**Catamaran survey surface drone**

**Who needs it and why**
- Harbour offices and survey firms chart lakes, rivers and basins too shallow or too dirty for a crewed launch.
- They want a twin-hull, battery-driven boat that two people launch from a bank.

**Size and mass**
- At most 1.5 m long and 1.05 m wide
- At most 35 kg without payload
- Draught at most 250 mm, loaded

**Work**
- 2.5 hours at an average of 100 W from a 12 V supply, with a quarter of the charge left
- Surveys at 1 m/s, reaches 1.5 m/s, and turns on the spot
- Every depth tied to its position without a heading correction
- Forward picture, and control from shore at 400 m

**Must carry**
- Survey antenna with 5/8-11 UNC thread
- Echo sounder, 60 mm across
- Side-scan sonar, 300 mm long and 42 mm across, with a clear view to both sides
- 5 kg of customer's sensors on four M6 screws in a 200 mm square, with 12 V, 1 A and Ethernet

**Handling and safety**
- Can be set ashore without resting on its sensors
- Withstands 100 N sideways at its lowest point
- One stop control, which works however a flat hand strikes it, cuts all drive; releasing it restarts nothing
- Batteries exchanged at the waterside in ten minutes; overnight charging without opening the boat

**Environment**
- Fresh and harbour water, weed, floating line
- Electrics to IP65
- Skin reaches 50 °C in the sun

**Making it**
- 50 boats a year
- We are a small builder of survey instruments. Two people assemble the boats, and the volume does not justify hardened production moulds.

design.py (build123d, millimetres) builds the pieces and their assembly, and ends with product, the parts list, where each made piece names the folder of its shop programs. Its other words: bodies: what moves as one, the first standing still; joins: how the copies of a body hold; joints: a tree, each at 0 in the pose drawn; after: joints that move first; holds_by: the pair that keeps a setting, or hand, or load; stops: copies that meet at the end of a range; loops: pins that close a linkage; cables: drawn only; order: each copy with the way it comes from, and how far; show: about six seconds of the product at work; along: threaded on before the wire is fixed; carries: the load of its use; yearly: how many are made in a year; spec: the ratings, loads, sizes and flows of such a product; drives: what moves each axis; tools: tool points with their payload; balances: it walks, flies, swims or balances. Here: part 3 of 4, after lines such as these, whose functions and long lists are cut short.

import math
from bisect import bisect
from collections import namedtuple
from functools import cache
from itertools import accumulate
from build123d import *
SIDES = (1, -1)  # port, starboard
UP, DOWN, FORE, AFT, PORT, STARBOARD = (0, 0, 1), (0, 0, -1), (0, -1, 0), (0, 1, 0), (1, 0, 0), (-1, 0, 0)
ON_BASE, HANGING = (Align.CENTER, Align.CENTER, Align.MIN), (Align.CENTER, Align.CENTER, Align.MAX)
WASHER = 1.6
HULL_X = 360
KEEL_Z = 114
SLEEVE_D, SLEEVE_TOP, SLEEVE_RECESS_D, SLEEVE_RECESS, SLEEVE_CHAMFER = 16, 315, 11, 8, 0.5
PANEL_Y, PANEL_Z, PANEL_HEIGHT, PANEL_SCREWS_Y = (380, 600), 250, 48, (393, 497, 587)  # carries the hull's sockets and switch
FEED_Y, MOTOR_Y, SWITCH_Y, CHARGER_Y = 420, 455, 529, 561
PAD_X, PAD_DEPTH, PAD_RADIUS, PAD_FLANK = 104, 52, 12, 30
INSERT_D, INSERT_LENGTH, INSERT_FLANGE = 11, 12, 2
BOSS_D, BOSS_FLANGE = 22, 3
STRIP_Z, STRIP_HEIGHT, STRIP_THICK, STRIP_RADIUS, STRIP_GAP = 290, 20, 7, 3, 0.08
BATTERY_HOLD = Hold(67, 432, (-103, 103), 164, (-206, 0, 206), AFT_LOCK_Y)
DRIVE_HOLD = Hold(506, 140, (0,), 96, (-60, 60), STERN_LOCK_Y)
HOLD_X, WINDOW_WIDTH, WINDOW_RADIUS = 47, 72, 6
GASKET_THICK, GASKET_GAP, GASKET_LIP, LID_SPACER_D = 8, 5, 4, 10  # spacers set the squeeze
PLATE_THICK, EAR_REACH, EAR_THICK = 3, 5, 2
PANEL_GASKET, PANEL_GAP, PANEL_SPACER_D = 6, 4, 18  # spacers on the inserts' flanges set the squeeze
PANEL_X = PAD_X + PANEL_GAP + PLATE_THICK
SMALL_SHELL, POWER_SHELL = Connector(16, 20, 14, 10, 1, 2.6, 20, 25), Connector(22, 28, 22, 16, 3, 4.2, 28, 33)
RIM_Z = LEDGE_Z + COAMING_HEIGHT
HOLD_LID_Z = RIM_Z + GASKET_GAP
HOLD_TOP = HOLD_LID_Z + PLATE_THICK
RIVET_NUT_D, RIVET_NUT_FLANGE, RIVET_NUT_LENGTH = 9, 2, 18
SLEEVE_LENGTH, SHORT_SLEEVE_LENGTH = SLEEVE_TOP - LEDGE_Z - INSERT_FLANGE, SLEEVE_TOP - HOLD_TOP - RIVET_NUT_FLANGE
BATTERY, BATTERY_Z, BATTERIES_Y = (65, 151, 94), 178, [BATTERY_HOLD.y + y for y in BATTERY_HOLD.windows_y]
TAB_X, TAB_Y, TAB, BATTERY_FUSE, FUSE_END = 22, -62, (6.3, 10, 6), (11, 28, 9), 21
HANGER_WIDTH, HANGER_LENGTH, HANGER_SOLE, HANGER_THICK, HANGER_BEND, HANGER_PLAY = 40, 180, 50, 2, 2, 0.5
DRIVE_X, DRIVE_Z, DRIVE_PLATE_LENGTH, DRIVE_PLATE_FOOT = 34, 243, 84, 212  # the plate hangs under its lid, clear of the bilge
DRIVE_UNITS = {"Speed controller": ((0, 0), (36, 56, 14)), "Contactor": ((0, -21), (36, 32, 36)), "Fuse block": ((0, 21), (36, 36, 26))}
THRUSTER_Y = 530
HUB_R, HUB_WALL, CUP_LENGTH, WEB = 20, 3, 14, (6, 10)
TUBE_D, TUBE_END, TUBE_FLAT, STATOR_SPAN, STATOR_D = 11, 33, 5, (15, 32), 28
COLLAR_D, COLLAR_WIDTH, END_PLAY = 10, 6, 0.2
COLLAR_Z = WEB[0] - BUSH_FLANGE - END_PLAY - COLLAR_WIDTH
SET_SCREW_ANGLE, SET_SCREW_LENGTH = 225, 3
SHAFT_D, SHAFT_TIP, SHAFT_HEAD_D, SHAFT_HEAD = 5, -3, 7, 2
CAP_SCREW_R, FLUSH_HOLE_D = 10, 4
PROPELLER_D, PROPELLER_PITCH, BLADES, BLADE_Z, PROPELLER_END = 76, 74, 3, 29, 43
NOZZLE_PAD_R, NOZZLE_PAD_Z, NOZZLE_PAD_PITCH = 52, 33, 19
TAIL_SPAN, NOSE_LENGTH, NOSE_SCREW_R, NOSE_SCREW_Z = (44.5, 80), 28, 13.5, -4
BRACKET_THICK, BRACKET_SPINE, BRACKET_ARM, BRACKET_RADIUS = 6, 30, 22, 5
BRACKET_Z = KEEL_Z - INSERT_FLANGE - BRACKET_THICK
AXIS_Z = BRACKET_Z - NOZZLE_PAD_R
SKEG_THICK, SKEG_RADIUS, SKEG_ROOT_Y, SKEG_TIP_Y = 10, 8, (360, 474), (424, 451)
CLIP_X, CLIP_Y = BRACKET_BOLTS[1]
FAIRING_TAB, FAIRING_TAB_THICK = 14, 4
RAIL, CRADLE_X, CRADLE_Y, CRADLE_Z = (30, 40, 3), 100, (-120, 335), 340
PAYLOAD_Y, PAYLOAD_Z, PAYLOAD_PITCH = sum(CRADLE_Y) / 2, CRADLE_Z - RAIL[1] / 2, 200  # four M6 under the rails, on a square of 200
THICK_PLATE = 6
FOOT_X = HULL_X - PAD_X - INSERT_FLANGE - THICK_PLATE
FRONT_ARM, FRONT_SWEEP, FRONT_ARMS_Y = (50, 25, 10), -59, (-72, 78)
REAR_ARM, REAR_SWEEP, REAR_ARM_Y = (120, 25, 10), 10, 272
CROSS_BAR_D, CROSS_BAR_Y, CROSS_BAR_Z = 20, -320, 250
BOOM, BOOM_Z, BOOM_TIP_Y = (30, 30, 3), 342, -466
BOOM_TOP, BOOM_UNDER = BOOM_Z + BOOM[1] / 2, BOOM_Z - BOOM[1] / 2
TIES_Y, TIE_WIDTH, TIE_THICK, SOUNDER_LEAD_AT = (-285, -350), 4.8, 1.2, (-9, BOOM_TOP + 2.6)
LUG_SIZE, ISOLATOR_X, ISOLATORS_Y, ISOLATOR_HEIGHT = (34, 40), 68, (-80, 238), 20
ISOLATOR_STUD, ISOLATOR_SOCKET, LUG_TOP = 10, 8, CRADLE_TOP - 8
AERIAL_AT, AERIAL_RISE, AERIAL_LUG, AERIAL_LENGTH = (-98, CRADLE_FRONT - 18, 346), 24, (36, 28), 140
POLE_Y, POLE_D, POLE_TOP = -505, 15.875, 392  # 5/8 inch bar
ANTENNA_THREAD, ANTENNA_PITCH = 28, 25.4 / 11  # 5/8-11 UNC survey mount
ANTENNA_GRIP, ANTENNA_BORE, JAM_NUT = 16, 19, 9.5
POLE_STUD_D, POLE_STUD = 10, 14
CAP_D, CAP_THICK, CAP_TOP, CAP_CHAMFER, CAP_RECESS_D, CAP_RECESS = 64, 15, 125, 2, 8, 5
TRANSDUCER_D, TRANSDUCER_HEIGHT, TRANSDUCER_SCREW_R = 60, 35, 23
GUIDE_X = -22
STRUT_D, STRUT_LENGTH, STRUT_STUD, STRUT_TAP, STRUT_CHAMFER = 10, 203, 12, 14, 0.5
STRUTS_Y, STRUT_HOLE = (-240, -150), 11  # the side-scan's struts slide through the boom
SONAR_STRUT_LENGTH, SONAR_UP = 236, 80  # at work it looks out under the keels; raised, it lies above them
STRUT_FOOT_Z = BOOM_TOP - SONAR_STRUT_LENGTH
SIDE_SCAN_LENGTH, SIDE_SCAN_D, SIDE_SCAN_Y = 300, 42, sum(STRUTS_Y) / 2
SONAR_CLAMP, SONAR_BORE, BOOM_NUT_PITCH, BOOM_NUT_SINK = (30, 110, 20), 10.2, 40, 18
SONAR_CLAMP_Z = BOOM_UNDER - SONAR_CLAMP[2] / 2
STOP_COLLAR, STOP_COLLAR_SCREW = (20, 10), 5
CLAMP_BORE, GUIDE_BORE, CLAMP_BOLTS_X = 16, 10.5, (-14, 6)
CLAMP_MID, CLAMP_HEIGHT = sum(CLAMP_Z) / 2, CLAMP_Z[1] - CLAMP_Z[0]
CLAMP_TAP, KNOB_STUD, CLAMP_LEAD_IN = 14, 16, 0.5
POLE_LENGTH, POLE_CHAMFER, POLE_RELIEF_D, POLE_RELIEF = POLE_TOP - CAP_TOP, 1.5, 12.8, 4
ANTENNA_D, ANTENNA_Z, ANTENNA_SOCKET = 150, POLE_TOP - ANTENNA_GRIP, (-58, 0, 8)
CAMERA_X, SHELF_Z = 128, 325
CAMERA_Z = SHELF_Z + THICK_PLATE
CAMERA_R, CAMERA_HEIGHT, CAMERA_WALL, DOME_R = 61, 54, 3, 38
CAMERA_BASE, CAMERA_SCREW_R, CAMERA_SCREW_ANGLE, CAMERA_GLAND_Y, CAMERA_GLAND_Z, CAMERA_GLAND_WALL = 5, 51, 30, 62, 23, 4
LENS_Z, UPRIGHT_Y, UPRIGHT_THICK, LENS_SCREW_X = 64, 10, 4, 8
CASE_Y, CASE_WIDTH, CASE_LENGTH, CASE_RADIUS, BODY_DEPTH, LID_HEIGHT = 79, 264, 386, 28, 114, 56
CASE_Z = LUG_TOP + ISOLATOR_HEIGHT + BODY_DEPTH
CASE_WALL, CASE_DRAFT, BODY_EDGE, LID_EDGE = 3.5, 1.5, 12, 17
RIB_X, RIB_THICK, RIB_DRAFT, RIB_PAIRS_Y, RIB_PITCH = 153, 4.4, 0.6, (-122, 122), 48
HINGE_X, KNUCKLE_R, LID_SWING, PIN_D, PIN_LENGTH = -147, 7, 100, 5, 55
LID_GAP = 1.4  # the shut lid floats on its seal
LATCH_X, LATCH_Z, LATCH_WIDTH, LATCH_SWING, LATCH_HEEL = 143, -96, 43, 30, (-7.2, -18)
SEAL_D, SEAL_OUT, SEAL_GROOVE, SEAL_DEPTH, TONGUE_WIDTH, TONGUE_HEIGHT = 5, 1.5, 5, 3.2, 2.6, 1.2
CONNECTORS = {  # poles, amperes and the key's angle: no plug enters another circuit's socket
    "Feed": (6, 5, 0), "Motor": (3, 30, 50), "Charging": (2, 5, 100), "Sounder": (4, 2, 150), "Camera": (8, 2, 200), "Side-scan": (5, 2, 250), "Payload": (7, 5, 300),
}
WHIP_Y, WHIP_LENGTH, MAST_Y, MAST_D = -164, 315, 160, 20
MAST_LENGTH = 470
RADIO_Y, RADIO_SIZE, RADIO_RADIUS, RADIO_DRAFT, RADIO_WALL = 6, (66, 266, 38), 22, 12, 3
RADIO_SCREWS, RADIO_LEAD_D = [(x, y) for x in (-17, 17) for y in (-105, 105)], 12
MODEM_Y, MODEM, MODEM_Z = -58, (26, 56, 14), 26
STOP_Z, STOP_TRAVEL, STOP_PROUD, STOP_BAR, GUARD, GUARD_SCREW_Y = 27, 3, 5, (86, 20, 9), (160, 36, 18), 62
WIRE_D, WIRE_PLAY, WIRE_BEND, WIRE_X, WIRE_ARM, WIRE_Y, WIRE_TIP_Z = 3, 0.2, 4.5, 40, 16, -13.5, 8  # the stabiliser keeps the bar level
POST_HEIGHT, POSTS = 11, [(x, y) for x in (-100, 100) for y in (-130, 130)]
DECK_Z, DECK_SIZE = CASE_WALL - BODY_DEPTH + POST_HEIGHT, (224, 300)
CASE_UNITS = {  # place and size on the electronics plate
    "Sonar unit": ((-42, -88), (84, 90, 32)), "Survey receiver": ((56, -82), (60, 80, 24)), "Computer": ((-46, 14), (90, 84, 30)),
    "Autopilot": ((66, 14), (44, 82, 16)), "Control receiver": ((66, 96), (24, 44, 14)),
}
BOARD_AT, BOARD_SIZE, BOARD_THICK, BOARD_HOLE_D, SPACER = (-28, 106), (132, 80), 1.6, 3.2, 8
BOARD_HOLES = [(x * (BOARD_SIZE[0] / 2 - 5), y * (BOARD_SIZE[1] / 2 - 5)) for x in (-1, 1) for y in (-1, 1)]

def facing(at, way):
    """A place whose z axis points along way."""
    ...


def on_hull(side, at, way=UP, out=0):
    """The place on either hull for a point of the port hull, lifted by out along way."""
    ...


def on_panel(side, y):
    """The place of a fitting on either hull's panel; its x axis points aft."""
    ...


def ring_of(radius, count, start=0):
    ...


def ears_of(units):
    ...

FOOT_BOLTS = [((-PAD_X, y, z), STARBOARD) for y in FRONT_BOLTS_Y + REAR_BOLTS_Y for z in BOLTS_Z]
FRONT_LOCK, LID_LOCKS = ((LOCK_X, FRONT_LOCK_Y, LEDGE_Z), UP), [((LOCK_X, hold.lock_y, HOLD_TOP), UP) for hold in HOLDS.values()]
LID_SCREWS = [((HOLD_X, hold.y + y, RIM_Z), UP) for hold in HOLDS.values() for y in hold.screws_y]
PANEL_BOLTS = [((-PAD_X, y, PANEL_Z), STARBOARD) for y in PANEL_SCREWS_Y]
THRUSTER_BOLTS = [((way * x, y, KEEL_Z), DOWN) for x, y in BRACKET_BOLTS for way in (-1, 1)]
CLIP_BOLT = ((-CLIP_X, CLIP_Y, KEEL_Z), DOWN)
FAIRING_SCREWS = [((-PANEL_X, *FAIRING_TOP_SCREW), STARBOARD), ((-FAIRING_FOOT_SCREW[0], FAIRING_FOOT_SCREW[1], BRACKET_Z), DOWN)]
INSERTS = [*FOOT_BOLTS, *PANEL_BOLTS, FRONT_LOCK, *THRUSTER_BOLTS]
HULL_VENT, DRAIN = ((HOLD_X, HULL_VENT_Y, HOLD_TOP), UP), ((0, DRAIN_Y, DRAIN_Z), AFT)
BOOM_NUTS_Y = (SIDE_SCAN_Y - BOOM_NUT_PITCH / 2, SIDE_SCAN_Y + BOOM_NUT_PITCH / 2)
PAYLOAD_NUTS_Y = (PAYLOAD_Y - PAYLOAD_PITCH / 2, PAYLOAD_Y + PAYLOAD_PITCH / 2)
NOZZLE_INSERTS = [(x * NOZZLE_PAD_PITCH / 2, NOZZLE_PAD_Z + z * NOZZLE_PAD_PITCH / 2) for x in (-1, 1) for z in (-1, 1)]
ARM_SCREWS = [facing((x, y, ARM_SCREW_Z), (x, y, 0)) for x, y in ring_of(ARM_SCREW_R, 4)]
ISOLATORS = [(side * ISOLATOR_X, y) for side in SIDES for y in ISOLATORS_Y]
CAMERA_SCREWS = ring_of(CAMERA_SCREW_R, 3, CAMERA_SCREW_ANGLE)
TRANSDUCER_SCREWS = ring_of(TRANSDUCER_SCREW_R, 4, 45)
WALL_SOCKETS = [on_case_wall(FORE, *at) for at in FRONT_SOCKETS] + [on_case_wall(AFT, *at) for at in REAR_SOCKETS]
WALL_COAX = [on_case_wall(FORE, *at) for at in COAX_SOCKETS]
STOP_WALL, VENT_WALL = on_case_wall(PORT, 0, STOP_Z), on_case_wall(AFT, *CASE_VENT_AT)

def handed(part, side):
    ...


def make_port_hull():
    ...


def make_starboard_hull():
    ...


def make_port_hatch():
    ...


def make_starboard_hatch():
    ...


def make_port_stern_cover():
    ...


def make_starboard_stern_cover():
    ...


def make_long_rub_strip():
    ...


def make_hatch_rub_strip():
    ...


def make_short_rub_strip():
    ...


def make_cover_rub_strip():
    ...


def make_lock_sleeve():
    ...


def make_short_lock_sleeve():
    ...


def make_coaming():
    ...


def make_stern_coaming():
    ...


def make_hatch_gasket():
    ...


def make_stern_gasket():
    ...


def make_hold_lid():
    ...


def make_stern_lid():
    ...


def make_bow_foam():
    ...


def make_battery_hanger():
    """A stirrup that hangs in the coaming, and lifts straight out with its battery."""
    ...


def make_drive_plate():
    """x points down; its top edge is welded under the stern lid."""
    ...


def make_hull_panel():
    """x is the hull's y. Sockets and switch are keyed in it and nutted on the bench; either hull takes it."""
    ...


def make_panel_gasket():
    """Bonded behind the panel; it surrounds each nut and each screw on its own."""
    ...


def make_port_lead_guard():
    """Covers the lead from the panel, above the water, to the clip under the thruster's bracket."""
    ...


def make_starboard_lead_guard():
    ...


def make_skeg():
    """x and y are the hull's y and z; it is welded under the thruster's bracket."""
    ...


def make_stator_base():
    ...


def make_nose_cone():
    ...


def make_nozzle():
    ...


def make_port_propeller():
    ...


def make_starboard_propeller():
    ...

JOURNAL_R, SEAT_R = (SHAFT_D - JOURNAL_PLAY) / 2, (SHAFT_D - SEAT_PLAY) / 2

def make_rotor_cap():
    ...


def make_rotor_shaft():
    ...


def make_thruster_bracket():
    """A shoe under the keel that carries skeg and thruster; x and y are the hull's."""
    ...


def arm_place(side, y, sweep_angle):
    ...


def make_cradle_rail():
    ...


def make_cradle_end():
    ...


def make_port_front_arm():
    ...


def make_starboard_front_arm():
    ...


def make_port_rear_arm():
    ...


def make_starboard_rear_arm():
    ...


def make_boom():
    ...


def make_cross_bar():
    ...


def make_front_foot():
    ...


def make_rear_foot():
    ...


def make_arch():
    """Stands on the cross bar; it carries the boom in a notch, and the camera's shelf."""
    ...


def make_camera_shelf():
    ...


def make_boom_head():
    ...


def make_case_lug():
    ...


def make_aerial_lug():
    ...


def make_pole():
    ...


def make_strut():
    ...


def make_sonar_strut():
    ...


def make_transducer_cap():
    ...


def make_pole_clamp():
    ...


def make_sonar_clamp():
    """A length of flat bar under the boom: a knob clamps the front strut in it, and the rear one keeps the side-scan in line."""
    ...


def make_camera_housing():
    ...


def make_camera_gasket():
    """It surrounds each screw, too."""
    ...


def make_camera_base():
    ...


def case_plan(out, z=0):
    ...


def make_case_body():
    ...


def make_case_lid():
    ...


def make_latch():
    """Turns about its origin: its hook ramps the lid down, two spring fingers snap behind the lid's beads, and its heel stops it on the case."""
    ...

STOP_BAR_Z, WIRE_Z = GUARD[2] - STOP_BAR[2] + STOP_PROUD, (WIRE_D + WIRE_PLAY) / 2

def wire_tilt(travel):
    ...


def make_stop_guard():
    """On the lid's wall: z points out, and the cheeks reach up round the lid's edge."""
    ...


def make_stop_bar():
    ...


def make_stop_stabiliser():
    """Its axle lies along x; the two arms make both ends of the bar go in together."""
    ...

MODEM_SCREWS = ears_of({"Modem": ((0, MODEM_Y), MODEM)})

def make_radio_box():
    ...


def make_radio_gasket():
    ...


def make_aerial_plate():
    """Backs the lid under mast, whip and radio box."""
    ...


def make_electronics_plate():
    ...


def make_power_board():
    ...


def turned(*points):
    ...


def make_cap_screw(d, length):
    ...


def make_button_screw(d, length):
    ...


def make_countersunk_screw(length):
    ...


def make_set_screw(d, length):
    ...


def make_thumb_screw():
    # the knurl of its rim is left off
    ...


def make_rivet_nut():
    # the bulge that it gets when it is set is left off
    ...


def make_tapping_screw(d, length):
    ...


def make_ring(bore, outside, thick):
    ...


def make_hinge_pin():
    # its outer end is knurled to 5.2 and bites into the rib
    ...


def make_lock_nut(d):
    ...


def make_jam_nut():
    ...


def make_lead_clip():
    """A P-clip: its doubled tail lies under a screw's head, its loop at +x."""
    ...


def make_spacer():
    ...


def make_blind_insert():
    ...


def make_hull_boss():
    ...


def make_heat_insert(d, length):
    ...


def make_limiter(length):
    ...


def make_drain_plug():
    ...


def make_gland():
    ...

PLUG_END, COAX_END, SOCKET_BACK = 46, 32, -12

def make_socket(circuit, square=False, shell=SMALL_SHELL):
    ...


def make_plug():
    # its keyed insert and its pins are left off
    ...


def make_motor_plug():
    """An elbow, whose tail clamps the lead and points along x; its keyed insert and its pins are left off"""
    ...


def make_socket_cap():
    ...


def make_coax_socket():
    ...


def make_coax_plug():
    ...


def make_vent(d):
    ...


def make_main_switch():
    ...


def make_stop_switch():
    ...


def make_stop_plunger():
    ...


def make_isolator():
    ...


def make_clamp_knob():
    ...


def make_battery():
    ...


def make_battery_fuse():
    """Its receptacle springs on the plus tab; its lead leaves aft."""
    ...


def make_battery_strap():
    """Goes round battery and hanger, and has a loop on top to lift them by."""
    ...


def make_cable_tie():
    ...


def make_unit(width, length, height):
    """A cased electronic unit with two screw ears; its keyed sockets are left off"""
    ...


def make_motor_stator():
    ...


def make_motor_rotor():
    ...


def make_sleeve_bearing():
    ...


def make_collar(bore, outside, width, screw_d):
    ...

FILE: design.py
def make_survey_antenna():
    r = ANTENNA_D / 2
    with BuildPart() as antenna:
        with BuildSketch(Plane.XZ):
            with BuildLine():
                Polyline((0, 42), (0, ANTENNA_BORE), (POLE_D / 2, ANTENNA_BORE), (POLE_D / 2, 0), (30, 0), (38, 5), (42, 16), (r - 5, 22), (r, 26), (r, 29))
                Bezier((r, 29), (r - 3, 35), (r / 2, 42), (0, 42))
            make_face()
        revolve(axis=Axis.Z)
        with Locations(facing(ANTENNA_SOCKET, STARBOARD)):
            Cylinder(5.5, 28, align=HANGING)
    return antenna.part


def make_transducer():
    with BuildPart() as transducer:
        Cylinder(TRANSDUCER_D / 2, TRANSDUCER_HEIGHT, align=HANGING)
        fillet(transducer.edges().filter_by(GeomType.CIRCLE).sort_by(Axis.Z)[0], 6)
        with Locations(*TRANSDUCER_SCREWS):
            Hole(4 / 2, 8)
    return transducer.part


STRUT_SPACING, SONAR_BOOT = STRUTS_Y[1] - STRUTS_Y[0], 22


def make_side_scan_sonar():
    with BuildPart() as sonar:
        with BuildSketch(Plane.XY.offset(-3 - SIDE_SCAN_D / 2)):
            SlotOverall(SIDE_SCAN_LENGTH, SIDE_SCAN_D, rotation=90)
            split(bisect_by=Plane.YZ)
        revolve(axis=Axis((0, 0, -3 - SIDE_SCAN_D / 2), AFT))
        with BuildSketch():
            SlotCenterToCenter(STRUT_SPACING + 40, 18, rotation=90)
        extrude(amount=-10)
        Cone(7, 4, SONAR_BOOT, align=ON_BASE)
        with GridLocations(0, STRUT_SPACING, 1, 2):
            Hole(6 / 2, STRUT_STUD + 2)
    return sonar.part


def make_camera_dome():
    centre = CAMERA_HEIGHT - 2
    flange = CAMERA_HEIGHT - CAMERA_WALL
    with BuildPart() as dome:
        with BuildSketch(Plane.XZ):
            with BuildLine():
                Polyline((DOME_R - 2, centre), (DOME_R - 2, flange - 2), (DOME_R + 4, flange - 2), (DOME_R + 4, flange), (DOME_R, flange), (DOME_R, centre))
                for r in (DOME_R, DOME_R - 2):
                    CenterArc((0, centre), r, 0, 90)
                Line((0, centre + DOME_R), (0, centre + DOME_R - 2))
            make_face()
        revolve(axis=Axis.Z)
    return dome.part


def make_camera_module():
    with BuildPart() as module:
        Box(24, 24, 12, align=ON_BASE)
        Cylinder(7, 28, align=ON_BASE)
        with Locations((-LENS_SCREW_X, 0), (LENS_SCREW_X, 0)):
            Hole(3 / 2, 6)
    return module.part


def make_lid_seal():
    path = case_plan(SEAL_OUT - 0.1, SEAL_DEPTH - SEAL_D / 2).wire()  # stretched on the groove's inner wall
    with BuildPart() as seal:
        with BuildSketch(path ^ 0):
            Circle(SEAL_D / 2)
        sweep(path=path)
    return seal.part


def make_whip_antenna():
    return turned((0, SOCKET_BACK), (6, SOCKET_BACK), (6, 0), (8.5, 0), (8.5, 26), (5, 40), (4, 110), (2.5, 130), (2, WHIP_LENGTH - 8), (3, WHIP_LENGTH - 6), (2.5, WHIP_LENGTH), (0, WHIP_LENGTH))


def make_mast_antenna():
    r = MAST_D / 2
    return turned((0, SOCKET_BACK), (8, SOCKET_BACK), (8, 0), (12, 0), (12, 36), (r, 38), (r - 1.5, MAST_LENGTH - 4), (r - 4, MAST_LENGTH), (0, MAST_LENGTH))


def make_stub_aerial():
    return turned((0, SOCKET_BACK), (6, SOCKET_BACK), (6, 0), (8, 0), (8, 14), (6, 18), (6, 72), (7.5, 74), (7.5, 84), (5.5, 86), (4, AERIAL_LENGTH), (0, AERIAL_LENGTH))


# Where the groups stand
HULLS = [Pos(side * HULL_X, 0, 0) for side in SIDES]
STRIPS = [Pos(side * HULL_X, 0, STRIP_Z) * Rot(0, 90 - 90 * side, 0) for side in SIDES]
THRUSTERS = [Location(Plane(origin=(side * HULL_X, THRUSTER_Y, AXIS_Z), x_dir=STARBOARD, z_dir=AFT)) for side in SIDES]
DRIVE_PLATES = [Location(Plane(origin=(side * (HULL_X + DRIVE_X), DRIVE_HOLD.y, DRIVE_Z), x_dir=DOWN, z_dir=(side, 0, 0))) for side in SIDES]
BATTERY_PLACES = [Pos(side * (HULL_X + HOLD_X), y, BATTERY_Z) for side in SIDES for y in BATTERIES_Y]
COLLAR = Rot(0, 0, SET_SCREW_ANGLE) * Pos(0, 0, COLLAR_Z)
SIDEWAYS = Location(Plane.YZ)
POLE = Pos(0, POLE_Y, CAP_TOP)
SONAR_STOP = Pos(0, STRUTS_Y[0], BOOM_UNDER - SONAR_CLAMP[2] - SONAR_UP - STOP_COLLAR[1])
CAMERA = Pos(CAMERA_X, CROSS_BAR_Y, CAMERA_Z)
AERIAL = Location(Plane(origin=AERIAL_AT, x_dir=AFT, z_dir=(-math.cos(math.radians(AERIAL_RISE)), 0, math.sin(math.radians(AERIAL_RISE)))))
CASE = Pos(0, CASE_Y, CASE_Z)
LID = CASE * Pos(0, 0, LID_GAP)
DECK = CASE * Pos(0, 0, DECK_Z + PLATE_THICK)
STOP, CASE_VENT = LID * STOP_WALL.location, CASE * VENT_WALL.location
STABILISER = STOP * Pos(0, WIRE_Y, WIRE_Z) * Rot(wire_tilt(0), 0, 0)
RADIO = LID * Pos(0, RADIO_Y, LID_HEIGHT)
WHIP, MAST = LID * Pos(0, WHIP_Y, LID_HEIGHT), LID * Pos(0, MAST_Y, LID_HEIGHT)
CASE_SOCKETS, CASE_COAX = [CASE * wall.location for wall in WALL_SOCKETS], [CASE * wall.location for wall in WALL_COAX]
FLIP = Rot(180, 0, 0)
INSIDE = Pos(0, 0, -CASE_WALL) * FLIP
BACKED = INSIDE * Pos(0, 0, PLATE_THICK)
BEHIND_PANEL = Pos(0, 0, -PLATE_THICK) * FLIP
GUARD_WASHER = 1

def on_hulls(places, out=0):
    return [on_hull(side, at, way, out) for side in SIDES for at, way in places]


def on_panels(*ys):
    return [on_panel(side, y) for side in SIDES for y in ys]


def as_panels(face_x, thick):
    """A flat piece on the inboard side of each hull, whose outer face lies at face_x."""
    return [Pos(side * (HULL_X - face_x + thick / 2) - thick / 2, 0, PANEL_Z) * SIDEWAYS for side in SIDES]


def on_holds(hold, z):
    return [Pos(side * (HULL_X + HOLD_X), hold.y, z) for side in SIDES]


def as_lids(hold):
    port, starboard = on_holds(hold, HOLD_LID_Z)
    return [port, starboard * Pos(0, 0, PLATE_THICK) * Rot(0, 180, 0)]


def on_drive_plate(k, unit):
    """The speed controller stands on the plate's inboard face, contactor and fuse block on its outboard one."""
    (x, y), _ = DRIVE_UNITS[unit]
    return DRIVE_PLATES[k] * Pos(x, SIDES[k] * y, 0) * (FLIP if unit == "Speed controller" else Pos(0, 0, PLATE_THICK))


def placed(part, places):
    return [place * part for place in places]


if __name__ == "__main__":
    washer, unit_screw, plug, coax_plug, rivet_nut = make_ring(6.4, 12, WASHER), make_button_screw(3, 5), make_plug(), make_coax_plug(), make_rivet_nut()
    foam, bracket_screw = make_bow_foam(), make_button_screw(6, 16)
    assembly = Compound(children=[
        HULLS[0] * make_port_hull(),  # Port hull-1
        HULLS[1] * make_starboard_hull(),  # Starboard hull-1
        HULLS[0] * make_port_hatch(),  # Port hatch-1
        HULLS[1] * make_starboard_hatch(),  # Starboard hatch-1
        HULLS[0] * make_port_stern_cover(),  # Port stern cover-1
        HULLS[1] * make_starboard_stern_cover(),  # Starboard stern cover-1
        *placed(make_long_rub_strip(), STRIPS),  # Long rub strip
        *placed(make_hatch_rub_strip(), STRIPS),  # Hatch rub strip
        *placed(make_short_rub_strip(), STRIPS),  # Short rub strip
        *placed(make_cover_rub_strip(), STRIPS),  # Cover rub strip
        *placed(make_blind_insert(), on_hulls(INSERTS)),  # Blind insert
        *placed(make_hull_boss(), on_hulls([DRAIN])),  # Hull boss
        *placed(make_lock_sleeve(), on_hulls([FRONT_LOCK], INSERT_FLANGE)),  # Lock sleeve
        *placed(make_limiter(SLEEVE_LENGTH - SLEEVE_RECESS), on_hulls([FRONT_LOCK], INSERT_FLANGE)),  # Limiter
        *placed(make_cap_screw(6, 60), on_hulls([FRONT_LOCK], INSERT_FLANGE + SLEEVE_LENGTH - SLEEVE_RECESS)),  # Lock screw
        *placed(make_short_lock_sleeve(), on_hulls(LID_LOCKS, RIVET_NUT_FLANGE)),  # Short lock sleeve
        *placed(make_limiter(SHORT_SLEEVE_LENGTH - SLEEVE_RECESS), on_hulls(LID_LOCKS, RIVET_NUT_FLANGE)),  # Short limiter
        *placed(make_cap_screw(6, 25), on_hulls(LID_LOCKS, RIVET_NUT_FLANGE + SHORT_SLEEVE_LENGTH - SLEEVE_RECESS)),  # Short lock screw
        *placed(make_coaming(), on_holds(BATTERY_HOLD, RIM_Z)),  # Coaming
        *placed(make_stern_coaming(), on_holds(DRIVE_HOLD, RIM_Z)),  # Stern coaming
        *placed(make_heat_insert(5, 10), on_hulls(LID_SCREWS)),  # Coaming insert
        *placed(make_hold_lid(), as_lids(BATTERY_HOLD)),  # Hold lid
        *placed(make_stern_lid(), as_lids(DRIVE_HOLD)),  # Stern lid
        *placed(make_hatch_gasket(), on_holds(BATTERY_HOLD, HOLD_LID_Z - GASKET_THICK)),  # Hatch gasket
        *placed(make_stern_gasket(), on_holds(DRIVE_HOLD, HOLD_LID_Z - GASKET_THICK)),  # Stern gasket
        *placed(make_ring(5.3, LID_SPACER_D, GASKET_GAP), on_hulls(LID_SCREWS)),  # Lid spacer
        *placed(make_thumb_screw(), on_hulls(LID_SCREWS, HOLD_TOP - RIM_Z)),  # Lid screw
        *placed(rivet_nut, on_hulls(LID_LOCKS)),  # Lid nut
        *placed(make_vent(16), on_hulls([HULL_VENT])),  # Hull vent
        *placed(make_lock_nut(16), [place * FLIP for place in on_hulls([HULL_VENT], -PLATE_THICK)]),  # Vent nut
        HULLS[0] * foam,  # Port bow foam-1
        HULLS[1] * handed(foam, -1),  # Starboard bow foam-1
        *placed(make_battery_hanger(), [place * Pos(0, 0, -HANGER_THICK) for place in BATTERY_PLACES]),  # Battery hanger
        *placed(make_battery(), BATTERY_PLACES),  # Battery
        *placed(make_battery_strap(), BATTERY_PLACES),  # Battery strap
        *placed(make_battery_fuse(), [place * Pos(TAB_X, TAB_Y, BATTERY[2]) for place in BATTERY_PLACES]),  # Battery fuse
        *placed(make_drive_plate(), DRIVE_PLATES),  # Drive plate
        *placed(make_unit(*DRIVE_UNITS["Speed controller"][1]), [on_drive_plate(k, "Speed controller") for k in (0, 1)]),  # Speed controller
        *placed(make_unit(*DRIVE_UNITS["Contactor"][1]), [on_drive_plate(k, "Contactor") for k in (0, 1)]),  # Contactor
        *placed(make_unit(*DRIVE_UNITS["Fuse block"][1]), [on_drive_plate(k, "Fuse block") for k in (0, 1)]),  # Fuse block
        *placed(unit_screw, [on_drive_plate(k, unit) * Pos(way * (size[0] / 2 + EAR_REACH), 0, EAR_THICK) for k in (0, 1) for unit, (_, size) in DRIVE_UNITS.items() for way in (-1, 1)]),  # Drive unit screw
        *placed(make_hull_panel(), as_panels(PANEL_X, PLATE_THICK)),  # Hull panel
        *placed(make_panel_gasket(), as_panels(PAD_X + PANEL_GAP, PANEL_GASKET)),  # Panel gasket
        *placed(make_ring(6.4, PANEL_SPACER_D, PANEL_GAP - INSERT_FLANGE), on_hulls(PANEL_BOLTS, INSERT_FLANGE)),  # Panel spacer
        *placed(bracket_screw, on_hulls(PANEL_BOLTS, PANEL_X - PAD_X)),  # Panel screw
        *placed(make_main_switch(), on_panels(SWITCH_Y)),  # Main switch
        *placed(make_lock_nut(16), [place * BEHIND_PANEL for place in on_panels(SWITCH_Y)]),  # Switch nut
        *placed(make_socket("Feed"), on_panels(FEED_Y) + CASE_SOCKETS[3:5]),  # Socket
        *placed(plug, on_panels(FEED_Y) + CASE_SOCKETS[3:5]),  # Plug
        *placed(make_socket("Motor", shell=POWER_SHELL), on_panels(MOTOR_Y)),  # Motor socket
        *placed(make_lock_nut(POWER_SHELL.stud), [place * BEHIND_PANEL for place in on_panels(MOTOR_Y)]),  # Motor socket nut
        *placed(make_motor_plug(), on_panels(MOTOR_Y)),  # Motor plug
        *placed(make_socket("Charging"), on_panels(CHARGER_Y)),  # Charging socket
        *placed(make_lock_nut(16), [place * BEHIND_PANEL for place in on_panels(FEED_Y, CHARGER_Y)]),  # Socket nut
        *placed(make_socket_cap(), on_panels(CHARGER_Y) + CASE_SOCKETS[5:]),  # Socket cap
        *placed(make_drain_plug(), on_hulls([DRAIN], BOSS_FLANGE)),  # Drain plug
        *placed(make_skeg(), [Pos(side * HULL_X - SKEG_THICK / 2, 0, 0) * SIDEWAYS for side in SIDES]),  # Skeg
        *placed(make_lead_clip(), [Location(Plane(origin=(side * (HULL_X - CLIP_X), CLIP_Y, BRACKET_Z), x_dir=AFT, z_dir=DOWN)) for side in SIDES]),  # Lead clip
        HULLS[0] * make_port_lead_guard(),  # Port lead guard-1
        HULLS[1] * make_starboard_lead_guard(),  # Starboard lead guard-1
        *placed(make_button_screw(4, 10), on_hulls(FAIRING_SCREWS, FAIRING_TAB_THICK)),  # Lead guard screw
        *placed(make_thruster_bracket(), [hull * Pos(0, 0, BRACKET_Z) for hull in HULLS]),  # Thruster bracket
        *placed(bracket_screw, [on_hull(side, *bolt, KEEL_Z - BRACKET_Z + WASHER * (bolt == CLIP_BOLT)) for side in SIDES for bolt in THRUSTER_BOLTS]),  # Bracket screw
        *placed(make_nozzle(), THRUSTERS),  # Nozzle
        *placed(make_heat_insert(3, 6), [unit * facing((x, NOZZLE_PAD_R, z), AFT) for unit in THRUSTERS for x, z in NOZZLE_INSERTS]),  # Nozzle insert
        *placed(make_countersunk_screw(12), [unit * facing((x, NOZZLE_PAD_R + BRACKET_THICK, z), AFT) for unit in THRUSTERS for x, z in NOZZLE_INSERTS]),  # Nozzle screw
        *placed(make_stator_base(), THRUSTERS),  # Stator base
        *placed(make_tapping_screw(2.9, 9.5), [unit * place for unit in THRUSTERS for place in ARM_SCREWS]),  # Arm screw
        *placed(make_nose_cone(), THRUSTERS),  # Nose cone
        *placed(make_tapping_screw(2.9, 13), [unit * Pos(x, y, NOSE_SCREW_Z) * FLIP for unit in THRUSTERS for x, y in ring_of(NOSE_SCREW_R, 2)]),  # Nose screw
        *placed(make_sleeve_bearing(), [unit * place for unit in THRUSTERS for place in (Pos(0, 0, WEB[0]) * FLIP, Pos(0, 0, TUBE_END))]),  # Sleeve bearing
        *placed(make_motor_stator(), THRUSTERS),  # Motor stator
        *placed(make_motor_rotor(), THRUSTERS),  # Motor rotor
        *placed(make_rotor_cap(), THRUSTERS),  # Rotor cap
        *placed(make_rotor_shaft(), THRUSTERS),  # Rotor shaft
        *placed(make_collar(SHAFT_D, COLLAR_D, COLLAR_WIDTH, 3), [unit * COLLAR for unit in THRUSTERS]),  # Shaft collar
        *placed(make_set_screw(3, SET_SCREW_LENGTH), [unit * COLLAR * facing((JOURNAL_R + SET_SCREW_LENGTH, 0, COLLAR_WIDTH / 2), PORT) for unit in THRUSTERS]),  # Collar screw
        THRUSTERS[0] * make_port_propeller(),  # Port propeller-1
        THRUSTERS[1] * make_starboard_propeller(),  # Starboard propeller-1
        *placed(make_countersunk_screw(8), [unit * Pos(x, y, PROPELLER_END) for unit in THRUSTERS for x, y in ring_of(CAP_SCREW_R, 2)]),  # Propeller screw
        *placed(make_cradle_rail(), [Pos(CRADLE_X, CRADLE_Y[0], CRADLE_Z) * Rot(0, 0, 90), Pos(-CRADLE_X, CRADLE_Y[1], CRADLE_Z) * Rot(0, 0, -90)]),  # Cradle rail
        *placed(make_cradle_end(), [Pos(-CRADLE_X, CRADLE_Y[0], CRADLE_Z), Pos(CRADLE_X, CRADLE_Y[1], CRADLE_Z) * Rot(0, 0, 180)]),  # Cradle end
        *placed(make_case_lug(), [Pos(x, y, LUG_TOP - THICK_PLATE) * Rot(0, 0, 0 if x > 0 else 180) for x, y in ISOLATORS]),  # Case lug
        *placed(make_port_front_arm(), [arm_place(1, y, FRONT_SWEEP) for y in FRONT_ARMS_Y]),  # Port front arm
        *placed(make_starboard_front_arm(), [arm_place(-1, y, FRONT_SWEEP) for y in FRONT_ARMS_Y]),  # Starboard front arm
        arm_place(1, REAR_ARM_Y, REAR_SWEEP) * make_port_rear_arm(),  # Port rear arm-1
        arm_place(-1, REAR_ARM_Y, REAR_SWEEP) * make_starboard_rear_arm(),  # Starboard rear arm-1
        *placed(make_front_foot(), [Pos(x, 0, 0) * SIDEWAYS for x in (FOOT_X, -FOOT_X - THICK_PLATE)]),  # Front foot
        *placed(make_rear_foot(), [Pos(x, 0, 0) * SIDEWAYS for x in (FOOT_X, -FOOT_X - THICK_PLATE)]),  # Rear foot
        Pos(0, CROSS_BAR_Y, CROSS_BAR_Z) * make_cross_bar(),  # Cross bar-1
        Pos(0, BOOM_TIP_Y, BOOM_Z) * Rot(0, 0, 90) * make_boom(),  # Boom-1
        Pos(0, BOOM_TIP_Y, 0) * Rot(90, 0, 0) * make_boom_head(),  # Boom head-1
        Pos(0, CROSS_BAR_Y + THICK_PLATE / 2, 0) * Rot(90, 0, 0) * make_arch(),  # Arch-1
        CAMERA * Pos(0, 0, -THICK_PLATE) * make_camera_shelf(),  # Camera shelf-1
        AERIAL * Pos(0, 0, -THICK_PLATE) * make_aerial_lug(),  # Aerial lug-1
        *placed(rivet_nut, [facing((side * CRADLE_X, y, PAYLOAD_Z), DOWN) for side in SIDES for y in PAYLOAD_NUTS_Y]),  # Payload nut
        *placed(washer, on_hulls(FOOT_BOLTS, INSERT_FLANGE + THICK_PLATE)),  # Foot washer
        *placed(make_cap_screw(6, 16), on_hulls(FOOT_BOLTS, INSERT_FLANGE + THICK_PLATE + WASHER)),  # Foot screw
        *placed(make_cable_tie(), [Pos(0, y, 0) for y in TIES_Y]),  # Cable tie
        Pos(0, POLE_Y, CLAMP_MID) * make_pole_clamp(),  # Pole clamp-1
        *placed(make_cap_screw(6, 20), [facing((x, BOOM_TIP_Y, CLAMP_MID), AFT) for x in CLAMP_BOLTS_X]),  # Clamp screw
        *placed(rivet_nut, [facing((0, y, BOOM_UNDER), DOWN) for y in BOOM_NUTS_Y]),  # Boom nut
        Pos(0, SIDE_SCAN_Y, SONAR_CLAMP_Z) * make_sonar_clamp(),  # Sonar clamp-1
        *placed(make_cap_screw(6, 30), [facing((0, y, BOOM_UNDER - SONAR_CLAMP[2]), DOWN) for y in BOOM_NUTS_Y]),  # Sonar clamp screw
        *placed(make_clamp_knob(), [facing((0, POLE_Y - POLE_D / 2 - KNOB_STUD, CLAMP_MID), FORE), facing((-STRUT_D / 2 - KNOB_STUD, STRUTS_Y[0], SONAR_CLAMP_Z), STARBOARD)]),  # Clamp knob
        POLE * make_pole(),  # Pole-1
        POLE * Pos(GUIDE_X, 0, 0) * make_strut(),  # Strut-1
        *placed(make_sonar_strut(), [Pos(0, y, STRUT_FOOT_Z) for y in STRUTS_Y]),  # Sonar strut
        SONAR_STOP * make_collar(STRUT_D, *STOP_COLLAR, STOP_COLLAR_SCREW),  # Strut collar-1
        SONAR_STOP * facing((STOP_COLLAR[0] / 2, 0, STOP_COLLAR[1] / 2), PORT) * make_set_screw(STOP_COLLAR_SCREW, (STOP_COLLAR[0] - STRUT_D) / 2),  # Strut collar screw-1
        *placed(make_ring(6.4, 18, WASHER), [POLE * Pos(GUIDE_X, 0, STRUT_LENGTH), *(Pos(0, y, BOOM_TOP) for y in STRUTS_Y)]),  # Strut washer
        POLE * Pos(GUIDE_X, 0, STRUT_LENGTH + WASHER) * make_button_screw(6, 12),  # Guide screw-1
        *placed(make_button_screw(6, 12), [Pos(0, y, BOOM_TOP + WASHER) for y in STRUTS_Y]),  # Strut screw
        POLE * make_transducer_cap(),  # Transducer cap-1
        POLE * Pos(0, 0, -CAP_THICK) * make_transducer(),  # Transducer-1
        *placed(make_cap_screw(4, 16), [POLE * Pos(x, y, -CAP_RECESS) for x, y in TRANSDUCER_SCREWS]),  # Transducer screw
        Pos(0, POLE_Y, ANTENNA_Z - JAM_NUT) * make_jam_nut(),  # Jam nut-1
        Pos(0, POLE_Y, ANTENNA_Z) * make_survey_antenna(),  # Survey antenna-1
        Pos(0, SIDE_SCAN_Y, STRUT_FOOT_Z) * make_side_scan_sonar(),  # Side-scan sonar-1
        CAMERA * make_camera_housing(),  # Camera housing-1
        CAMERA * make_camera_base(),  # Camera base-1
        CAMERA * make_camera_dome(),  # Camera dome-1
        CAMERA * Pos(0, 0, CAMERA_BASE) * make_camera_gasket(),  # Camera gasket-1
        CAMERA * Pos(0, UPRIGHT_Y, LENS_Z) * Rot(90, 0, 0) * make_camera_module(),  # Camera module-1
        *placed(make_button_screw(3, 8), [CAMERA * facing((x, UPRIGHT_Y + UPRIGHT_THICK, LENS_Z), AFT) for x in (-LENS_SCREW_X, LENS_SCREW_X)]),  # Lens screw
        *placed(make_tapping_screw(3.5, 22), [CAMERA * Pos(x, y, -THICK_PLATE) * FLIP for x, y in CAMERA_SCREWS]),  # Camera screw
        CAMERA * facing((0, CAMERA_GLAND_Y, CAMERA_GLAND_Z), AFT) * make_gland(),  # Camera gland-1
        *placed(make_lock_nut(12), [CAMERA * facing((0, CAMERA_GLAND_Y - CAMERA_GLAND_WALL, CAMERA_GLAND_Z), FORE), CASE_VENT * INSIDE]),  # Gland nut
        AERIAL * make_stub_aerial(),  # Stub aerial-1
        *placed(make_isolator(), [Pos(x, y, LUG_TOP) for x, y in ISOLATORS]),  # Isolator
        CASE * make_case_body(),  # Case body-1
        *placed(make_ring(6.4, 16, WASHER), [Pos(x, y, CASE_Z - BODY_DEPTH + CASE_WALL) for x, y in ISOLATORS]),  # Sealing washer
        *placed(make_button_screw(6, 12), [Pos(x, y, CASE_Z - BODY_DEPTH + CASE_WALL + WASHER) for x, y in ISOLATORS]),  # Case screw
        CASE_VENT * make_vent(12),  # Case vent-1
        CASE_SOCKETS[0] * make_socket("Sounder", square=True),  # Sounder socket-1
        CASE_SOCKETS[1] * make_socket("Camera", square=True),  # Camera socket-1
        CASE_SOCKETS[2] * make_socket("Side-scan", square=True),  # Side-scan socket-1
        CASE_SOCKETS[5] * make_socket("Payload"),  # Payload socket-1
        CASE_SOCKETS[0] * plug,  # Sounder plug-1
        CASE_SOCKETS[1] * plug,  # Camera plug-1
        CASE_SOCKETS[2] * plug,  # Side-scan plug-1
        *placed(make_coax_socket(), CASE_COAX),  # Coax socket
        CASE_COAX[0] * coax_plug,  # Antenna plug-1
        CASE_COAX[1] * coax_plug,  # Aerial plug-1
        *placed(make_lock_nut(16), [*(place * INSIDE for place in CASE_SOCKETS), MAST * BACKED, STOP * INSIDE]),  # Large lock nut
        *placed(make_lock_nut(12), [*(place * INSIDE for place in CASE_COAX), WHIP * BACKED, AERIAL * Pos(0, 0, -THICK_PLATE) * FLIP]),  # Small lock nut
        DECK * Pos(0, 0, -PLATE_THICK) * make_electronics_plate(),  # Electronics plate-1
        *placed(make_tapping_screw(3.5, 13), [DECK * Pos(x, y, 0) for x, y in POSTS]),  # Plate screw
        DECK * Pos(*CASE_UNITS["Sonar unit"][0]) * make_unit(*CASE_UNITS["Sonar unit"][1]),  # Sonar unit-1
        DECK * Pos(*CASE_UNITS["Survey receiver"][0]) * make_unit(*CASE_UNITS["Survey receiver"][1]),  # Survey receiver-1
        DECK * Pos(*CASE_UNITS["Computer"][0]) * make_unit(*CASE_UNITS["Computer"][1]),  # Computer-1
        DECK * Pos(*CASE_UNITS["Autopilot"][0]) * make_unit(*CASE_UNITS["Autopilot"][1]),  # Autopilot-1
        DECK * Pos(*CASE_UNITS["Control receiver"][0]) * make_unit(*CASE_UNITS["Control receiver"][1]),  # Control receiver-1
        *placed(unit_screw, [DECK * Pos(x, y, EAR_THICK) for x, y in ears_of(CASE_UNITS)]),  # Unit screw
        *placed(make_spacer(), [DECK * Pos(*BOARD_AT) * Pos(x, y, 0) for x, y in BOARD_HOLES]),  # Spacer
        DECK * Pos(*BOARD_AT, SPACER) * make_power_board(),  # Power board-1
        *placed(unit_screw, [DECK * Pos(*BOARD_AT) * Pos(x, y, SPACER + BOARD_THICK) for x, y in BOARD_HOLES]),  # Board screw
        LID * make_case_lid(),  # Case lid-1
        LID * make_lid_seal(),  # Lid seal-1
        *placed(make_hinge_pin(), [CASE * facing((x, y - PIN_LENGTH / 2, z), AFT) for x, z in ((HINGE_X, 0), (LATCH_X, LATCH_Z)) for y in RIB_PAIRS_Y]),  # Hinge pin
        *placed(make_latch(), [CASE * Pos(LATCH_X, y, LATCH_Z) for y in RIB_PAIRS_Y]),  # Latch
        STOP * make_stop_guard(),  # Stop guard-1
        *placed(make_ring(3.8, 9, GUARD_WASHER), [STOP * Pos(x, 0, 0) * INSIDE for x in (-GUARD_SCREW_Y, GUARD_SCREW_Y)]),  # Guard washer
        *placed(make_tapping_screw(3.5, 13), [STOP * Pos(x, 0, -GUARD_WASHER) * INSIDE for x in (-GUARD_SCREW_Y, GUARD_SCREW_Y)]),  # Guard screw
        STOP * make_stop_switch(),  # Stop switch-1
        STOP * make_stop_plunger(),  # Stop plunger-1
        STOP * Pos(0, 0, STOP_BAR_Z) * make_stop_bar(),  # Stop bar-1
        STABILISER * make_stop_stabiliser(),  # Stop stabiliser-1
        RADIO * make_radio_box(),  # Radio box-1
        RADIO * make_radio_gasket(),  # Radio gasket-1
        LID * Pos(0, 0, LID_HEIGHT - CASE_WALL - PLATE_THICK) * make_aerial_plate(),  # Aerial plate-1
        *placed(make_tapping_screw(3.5, 16), [RADIO * Pos(x, y, 0) * BACKED for x, y in RADIO_SCREWS]),  # Radio box screw
        RADIO * Pos(0, MODEM_Y, MODEM_Z) * FLIP * make_unit(*MODEM),  # Modem-1
        *placed(make_tapping_screw(2.9, 9.5), [RADIO * Pos(x, y, MODEM_Z - EAR_THICK) * FLIP for x, y in MODEM_SCREWS]),  # Modem screw
        WHIP * make_whip_antenna(),  # Whip antenna-1
        MAST * make_mast_antenna(),  # Mast antenna-1
    ])


def copies(name, first, last=None):
    return [f"{name}-{k}" for k in range(first, (last or first) + 1)]


def share(name, count, k):
    return copies(name, k * count + 1, (k + 1) * count)


def made(folder, material, finish):
    return {"folder": folder, "material": material, "finish": finish}


def thread(male, d, pitch, start, end):
    as_point = lambda p: list(p) if isinstance(p, tuple) else [0, 0, p]
    return {"male": male, "d": d, "pitch": pitch, "from": as_point(start), "to": as_point(end)}


def bought(name, material, finish, grams, *threads):
    return {"bought": name, "material": material, "finish": finish, "grams": grams, **({"threads": list(threads)} if threads else {})}


def standard(name):
    return {"bought": name, "material": "stainless steel 316", "finish": "stainless steel"}


def tapped(piece, *threads):
    return {**piece, "threads": list(threads)}


YELLOW, CASE_YELLOW, BLACK, FRAME_BLACK, WHITE, STRIP_BLACK = "#f3c53c plastic", "#f7d417 plastic", "black plastic", "#1b1c1f paint", "white plastic", "#26243a plastic"
TUBE_ALLOY, PLATE_ALLOY, BAR_ALLOY, STAINLESS = "aluminium 6063-T6", "aluminium 5052-H32", "aluminium 6061-T6", "stainless steel 316"
HULL_NAMES = ("Port", "Starboard")
STOP_UNIT = "emergency stop switch 16 mm, push to lock, pull to release, two normally closed contacts, 12 V 3 A, IP67"


def coding(circuit):
    poles, amperes, key = CONNECTORS[circuit]
    return f"{poles} poles {amperes} A, key at {key} degrees, IP68"


def socket_of(circuit, shell=SMALL_SHELL, grams=12):
    name = f"coded bulkhead socket M{shell.stud} with two flats, O-ring and plugged pigtail, {shell.contact} mm contacts, {coding(circuit)}"
    return bought(name, "PA6", BLACK, grams, thread(True, shell.stud, 1.5, 0, SOCKET_BACK), thread(True, shell.coupling, 1, 3, 11))


def plug_of(circuit, shell=SMALL_SHELL, grams=18, kind="cable"):
    return bought(f"coded {kind} plug, {coding(circuit)}", "PA6", "#26262a plastic", grams, thread(False, shell.coupling, 1, 4, 11))


PIECES = {
    **{f"{side} {piece}": made(f"{side} {piece}".lower().replace(" ", "_"), material, finish) for side in HULL_NAMES for piece, material, finish in (
        ("hull", "HDPE", YELLOW), ("hatch", "HDPE", YELLOW), ("stern cover", "HDPE", YELLOW), ("propeller", "PA12", BLACK), ("lead guard", "PA12", BLACK),
        ("front arm", TUBE_ALLOY, FRAME_BLACK), ("rear arm", TUBE_ALLOY, FRAME_BLACK))},

    **{piece: made(piece.lower().replace(" ", "_"), material, finish) for material, finish, pieces in (
        ("HDPE", STRIP_BLACK, ("Long rub strip", "Hatch rub strip", "Short rub strip", "Cover rub strip")),
        ("HDPE", BLACK, ("Lock sleeve", "Short lock sleeve", "Coaming", "Stern coaming")),
        ("foam", "black foam", ("Hatch gasket", "Stern gasket", "Panel gasket", "Radio gasket", "Camera gasket")),
        ("PA12", BLACK, ("Nozzle", "Stator base", "Nose cone", "Stop guard")),
        ("PA12", "black paint", ("Radio box", "Camera base")),
        ("PA12", "white paint", ("Camera housing",)),
        ("PA12", "#d01818 paint", ("Stop bar",)),
        (TUBE_ALLOY, FRAME_BLACK, ("Cradle rail", "Cradle end", "Cross bar", "Boom")),
        (PLATE_ALLOY, FRAME_BLACK, ("Front foot", "Rear foot", "Boom head", "Arch", "Camera shelf", "Aerial lug", "Case lug")),
        (PLATE_ALLOY, "aluminium", ("Hold lid", "Stern lid", "Battery hanger", "Drive plate", "Electronics plate", "Aerial plate")),
        (PLATE_ALLOY, "#17181b anodised", ("Thruster bracket", "Skeg", "Hull panel")),
        (BAR_ALLOY, "#17181b anodised", ("Pole clamp", "Sonar clamp", "Transducer cap")),
        (STAINLESS, "stainless steel", ("Rotor cap", "Rotor shaft", "Pole", "Strut", "Sonar strut", "Stop stabiliser")),
        ("FR4", "green", ("Power board",))) for piece in pieces},
    **{f"{side} bow foam": bought("two-part polyurethane resin, foamed in place to 4 litres, closed cells", "foam", "#d8cfa8 foam", 140) for side in HULL_NAMES},
    "Case body": bought("body of a stock waterproof case 400 x 280 x 170, IP67, drilled", "PP", CASE_YELLOW, 850),
    "Case lid": bought("lid of a stock waterproof case 400 x 280 x 170, IP67, drilled", "PP", CASE_YELLOW, 560),
    "Latch": bought("snap latch of a stock waterproof case", "acetal (POM)", BLACK, 28),
    "Case vent": bought("membrane vent M12x1.5, IP68, with O-ring", "PA6", BLACK, 3, thread(True, 12, 1.5, 0, -10)),
    "Hull vent": bought("membrane vent M16x1.5, IP68, with O-ring", "PA6", BLACK, 5, thread(True, 16, 1.5, 0, -10)),
    "Blind insert": bought("spin-weld blind insert M6, HDPE with stainless core", "HDPE", BLACK, 5, thread(False, 6, 1, INSERT_FLANGE, 1 - INSERT_LENGTH)),
    "Hull boss": bought("spin-weld boss M16x1.5, HDPE", "HDPE", BLACK, 3, thread(False, 16, 1.5, BOSS_FLANGE, -8)),
    "Drain plug": bought("drain plug M16x1.5 with O-ring", "PA6", BLACK, 5, thread(True, 16, 1.5, 0, -10)),
    "Battery": bought("LiFePO4 battery 12.8 V 10 Ah, 20 A continuous, with protection circuit and thermistor, 151 x 65 x 94", "ABS", "dark grey plastic", 1300),
    "Battery strap": bought("hook-and-loop strap 25 mm with lifting loop", "fabric", "red fabric", 14),
    "Battery fuse": bought("in-line mini blade fuse holder with 6.3 mm receptacle, 20 A fuse", "PA6", "red plastic", 6),
    **{piece: bought("closed-end rivet nut M6 with seal under its head", STAINLESS, "stainless steel", 6, thread(False, 6, 1, RIVET_NUT_FLANGE, 2 - RIVET_NUT_LENGTH)) for piece in ("Lid nut", "Payload nut", "Boom nut")},
    "Lid screw": bought("flat knurled thumb screw DIN 653 M5x16", STAINLESS, "stainless steel", 12, thread(True, 5, 0.8, 0, -16)),
    "Limiter": bought("headed, knurled compression limiter M6, 8.5 x 50", STAINLESS, "stainless steel", 10),
    "Short limiter": bought("headed, knurled compression limiter M6, 8.5 x 12", STAINLESS, "stainless steel", 2.6),
    "Lid spacer": bought("spacer 5.3 x 10 x 5", "PA6", WHITE, 0.3),
    "Panel spacer": bought("spacer 6.4 x 18 x 2", STAINLESS, "stainless steel", 3.5),
    "Coaming insert": {"bought": "INSERT M5x10"},
    "Vent nut": bought("lock nut M16x1.5", "PA6", BLACK, 1, thread(False, 16, 1.5, 0, 4)),
    "Speed controller": bought("sensorless brushless speed controller 12 V 35 A, reversing, with current telemetry", "aluminium 6061-T6", "blue plastic", 55),
    "Contactor": bought("sealed contactor 12 V 70 A, coil 0.15 A with diode", "PBT-GF30", BLACK, 65),
    "Fuse block": bought("covered blade fuse block with negative bus, 30 A and 5 A fuses", "PBT-GF30", BLACK, 50),
    "Main switch": bought("latching push switch M16x1 with two flats, 12 V 5 A, IP67, with O-ring", STAINLESS, "stainless steel", 18, thread(True, 16, 1, 0, SOCKET_BACK)),
    "Switch nut": bought("lock nut M16x1", "brass C360", "nickel", 5, thread(False, 16, 1, 0, 4)),
    "Motor socket": socket_of("Motor", POWER_SHELL, 28),
    "Motor socket nut": bought("lock nut M22x1.5", "brass C360", "nickel", 7, thread(False, POWER_SHELL.stud, 1.5, 0, 4)),
    "Motor plug": plug_of("Motor", POWER_SHELL, 42, "elbow"),
    "Socket": socket_of("Feed"),
    "Plug": plug_of("Feed"),
    **{f"{circuit} socket": socket_of(circuit) for circuit in ("Charging", "Sounder", "Camera", "Side-scan", "Payload")},
    **{f"{circuit} plug": plug_of(circuit) for circuit in ("Sounder", "Camera", "Side-scan")},
    "Socket cap": bought("sealing cap for bulkhead socket", "PA6", BLACK, 3, thread(False, 14, 1, 4, 11)),
    "Coax socket": bought("TNC bulkhead socket 50 ohm, with O-ring", "brass C360", "nickel", 16, thread(True, 12, 1, 0, SOCKET_BACK), thread(True, 11, 0.907, 2, 11)),
    "Antenna plug": bought("TNC cable plug 50 ohm, booted", "brass C360", BLACK, 14, thread(False, 11, 0.907, 4, 11)),
    "Aerial plug": bought("TNC cable plug 50 ohm", "brass C360", "nickel", 14, thread(False, 11, 0.907, 4, 11)),
    **{piece: bought("lock nut M16x1.5", "brass C360", "nickel", 5, thread(False, 16, 1.5, 0, 4)) for piece in ("Large lock nut", "Socket nut")},
    "Small lock nut": bought("lock nut M12x1", "brass C360", "nickel", 4, thread(False, 12, 1, 0, 4)),
    "Camera gland": {"bought": "GLAND M12", "finish": WHITE},
    "Cable tie": {**bought("cable tie 4.8 mm", "PA6", BLACK, 1), "flexible": True},
    "Gland nut": bought("lock nut M12x1.5", "PA6", WHITE, 1, thread(False, 12, 1.5, 0, 4)),
    "Motor stator": bought("potted stator of a frameless outrunner motor, 28 x 17, 12 V 300 W", "electrical steel M270-35A", "copper", 62),
    "Motor rotor": bought("coated magnet ring of a frameless outrunner motor, 35 x 23, 14 poles, N42SH", "stainless steel 430", "blackened steel", 43),
    "Sleeve bearing": bought("flanged polymer sleeve bearing 5 x 7 x 5", "acetal (POM)", "grey plastic", 0.3),
    "Shaft collar": bought("shaft collar DIN 705 A5", STAINLESS, "stainless steel", 3, thread(False, 3, 0.5, (COLLAR_D / 2, 0, COLLAR_WIDTH / 2), (SHAFT_D / 2, 0, COLLAR_WIDTH / 2))),
    "Strut collar": bought("shaft collar DIN 705 A10", STAINLESS, "stainless steel", 18, thread(False, STOP_COLLAR_SCREW, 0.8, (STOP_COLLAR[0] / 2, 0, STOP_COLLAR[1] / 2), (STRUT_D / 2, 0, STOP_COLLAR[1] / 2))),
    "Nozzle insert": {"bought": "INSERT M3x6"},
    "Clamp knob": bought("star knob 25 with brass-tipped stainless stud M6x16", "PA6-GF30", BLACK, 11, thread(True, 6, 1, 0, 1.5 - KNOB_STUD)),
    "Transducer": bought("echo sounder transducer 200 kHz, 60 mm", "PVC", BLACK, 320, *(thread(False, 4, 0.7, (x, y, 0), (x, y, -8)) for x, y in TRANSDUCER_SCREWS)),
    "Survey antenna": bought("dual-band GNSS survey antenna, 5/8-11 mount, TNC", "ASA", WHITE, 420, thread(False, POLE_D, ANTENNA_PITCH, 0, ANTENNA_BORE)),
    "Jam nut": bought("jam nut 5/8-11 UNC", STAINLESS, "stainless steel", 22, thread(False, POLE_D, ANTENNA_PITCH, 0, JAM_NUT)),
    "Side-scan sonar": bought("side-scan sonar transducer 670 kHz", "PVC", BLACK, 560, *(thread(False, 6, 1, (0, y, 0), (0, y, -STRUT_STUD - 2)) for y in (-STRUT_SPACING / 2, STRUT_SPACING / 2))),
    "Camera dome": bought("smoked acrylic camera dome 76 mm", "acrylic", "#2c3440 plastic", 25),
    "Camera module": bought("network camera module 12 V 2 W", "aluminium 6061-T6", BLACK, 30, *(thread(False, 3, 0.5, (x, 0, 0), (x, 0, 6)) for x in (-LENS_SCREW_X, LENS_SCREW_X))),
    "Lid seal": bought("soft EPDM sponge cord 5 mm, ASTM D1056 2A1, joined", "foam", "black foam", 11),
    "Stub aerial": bought("stub aerial 2.4 GHz, M12 stud", "ABS", BLACK, 35, thread(True, 12, 1, 0, SOCKET_BACK)),
    "Whip antenna": bought("half-wave whip antenna 433 MHz, M12 stud with O-ring", "ABS", BLACK, 55, thread(True, 12, 1, 0, SOCKET_BACK)),
    "Mast antenna": bought("glass-fibre Wi-Fi antenna 2.4 GHz 8 dBi, M16 stud with O-ring", "PBT-GF30", WHITE, 170, thread(True, 16, 1.5, 0, SOCKET_BACK)),
    "Isolator": bought("vibration mount 20 x 20, M6 stud and M6 socket", "rubber EPDM", "black rubber", 18, thread(True, 6, 1, 0, -ISOLATOR_STUD), thread(False, 6, 1, ISOLATOR_HEIGHT, ISOLATOR_HEIGHT - ISOLATOR_SOCKET)),
    "Sealing washer": bought("bonded sealing washer M6 x 16", STAINLESS, "stainless steel", 2),
    "Guard washer": bought("bonded sealing washer 3.8 x 9", STAINLESS, "stainless steel", 0.4),
    "Strut washer": bought("large washer ISO 7093 M6", STAINLESS, "stainless steel", 3),
    "Lead clip": bought("rubber-lined P-clip 6 mm", STAINLESS, "stainless steel", 4),
    "Hinge pin": bought("hinge pin 5 x 55, knurled at one end", STAINLESS, "stainless steel", 8.5),
    "Sonar unit": bought("echo sounder and side-scan electronics 12 V 8 W", BAR_ALLOY, "grey paint", 330),
    "Survey receiver": bought("RTK GNSS receiver 12 V 3 W", BAR_ALLOY, "#2f6f4f paint", 170),
    "Computer": bought("logging computer with Wi-Fi and Ethernet 12 V 8 W", BAR_ALLOY, "aluminium", 320),
    "Autopilot": bought("autopilot with inertial sensors and compass 5 V 2 W", "ABS", "#d86a1c plastic", 45),
    "Control receiver": bought("remote-control receiver 2.4 GHz 5 V 0.5 W", "ABS", BLACK, 15),
    "Modem": bought("radio modem 433 MHz 5 V 1 W", BAR_ALLOY, "aluminium", 30),
    "Spacer": bought("hexagon spacer M3x8, male and female", "brass C360", "brass", 2, thread(True, 3, 0.5, 0, -5), thread(False, 3, 0.5, SPACER, SPACER - 6)),
    "Stop switch": bought(STOP_UNIT, "PA6", BLACK, 14, thread(True, 16, 1.5, 0, -14)),
    "Stop plunger": bought(STOP_UNIT, "PA6", BLACK, 2),
    **{piece: standard(name) for name, pieces in {
        "ISO4762 M6x60": ["Lock screw"], "ISO4762 M6x25": ["Short lock screw"], "ISO4762 M6x30": ["Sonar clamp screw"], "ISO4762 M6x16": ["Foot screw"], "ISO4762 M6x20": ["Clamp screw"], "ISO4762 M4x16": ["Transducer screw"],
        "ISO7380 M6x16": ["Bracket screw", "Panel screw"], "ISO7380 M4x10": ["Lead guard screw"], "ISO7380 M6x12": ["Guide screw", "Strut screw", "Case screw"],
        "ISO7380 M3x5": ["Drive unit screw", "Unit screw", "Board screw"], "ISO7380 M3x8": ["Lens screw"], "ISO10642 M3x12": ["Nozzle screw"], "ISO10642 M3x8": ["Propeller screw"],
        "ISO4026 M3x3": ["Collar screw"], "ISO4026 M5x5": ["Strut collar screw"], "ISO7089 M6": ["Foot washer"],
        "TAPPING 3.5x13": ["Guard screw", "Plate screw"], "TAPPING 3.5x16": ["Radio box screw"], "TAPPING 3.5x22": ["Camera screw"],
        "TAPPING 2.9x9.5": ["Arm screw", "Modem screw"], "TAPPING 2.9x13": ["Nose screw"]}.items() for piece in pieces},
}
# The metal threads of thrusters, pole, struts, clamp and electronics are set with thread locker, which no join names
PIECES["Pole"] = tapped(PIECES["Pole"], thread(True, POLE_STUD_D, 1.5, -3, -POLE_STUD), thread(True, POLE_D, ANTENNA_PITCH, POLE_LENGTH - ANTENNA_THREAD, POLE_LENGTH))
PIECES.update({name: tapped(PIECES[name], thread(True, 6, 1, -2, -STRUT_STUD), thread(False, 6, 1, top, top - STRUT_TAP)) for name, top in (("Strut", STRUT_LENGTH), ("Sonar strut", SONAR_STRUT_LENGTH))})
PIECES["Transducer cap"] = tapped(PIECES["Transducer cap"], thread(False, POLE_STUD_D, 1.5, 0, -CAP_THICK), thread(False, 6, 1, (GUIDE_X, 0, 0), (GUIDE_X, 0, -CAP_THICK)))


def by_hold(name, k):
    """The copies on hull k of a piece that each lid screw has: the battery hold's, and the drive hold's."""
    names, count = share(name, len(LID_SCREWS), k), len(BATTERY_HOLD.screws_y)
    return names[:count], names[count:]
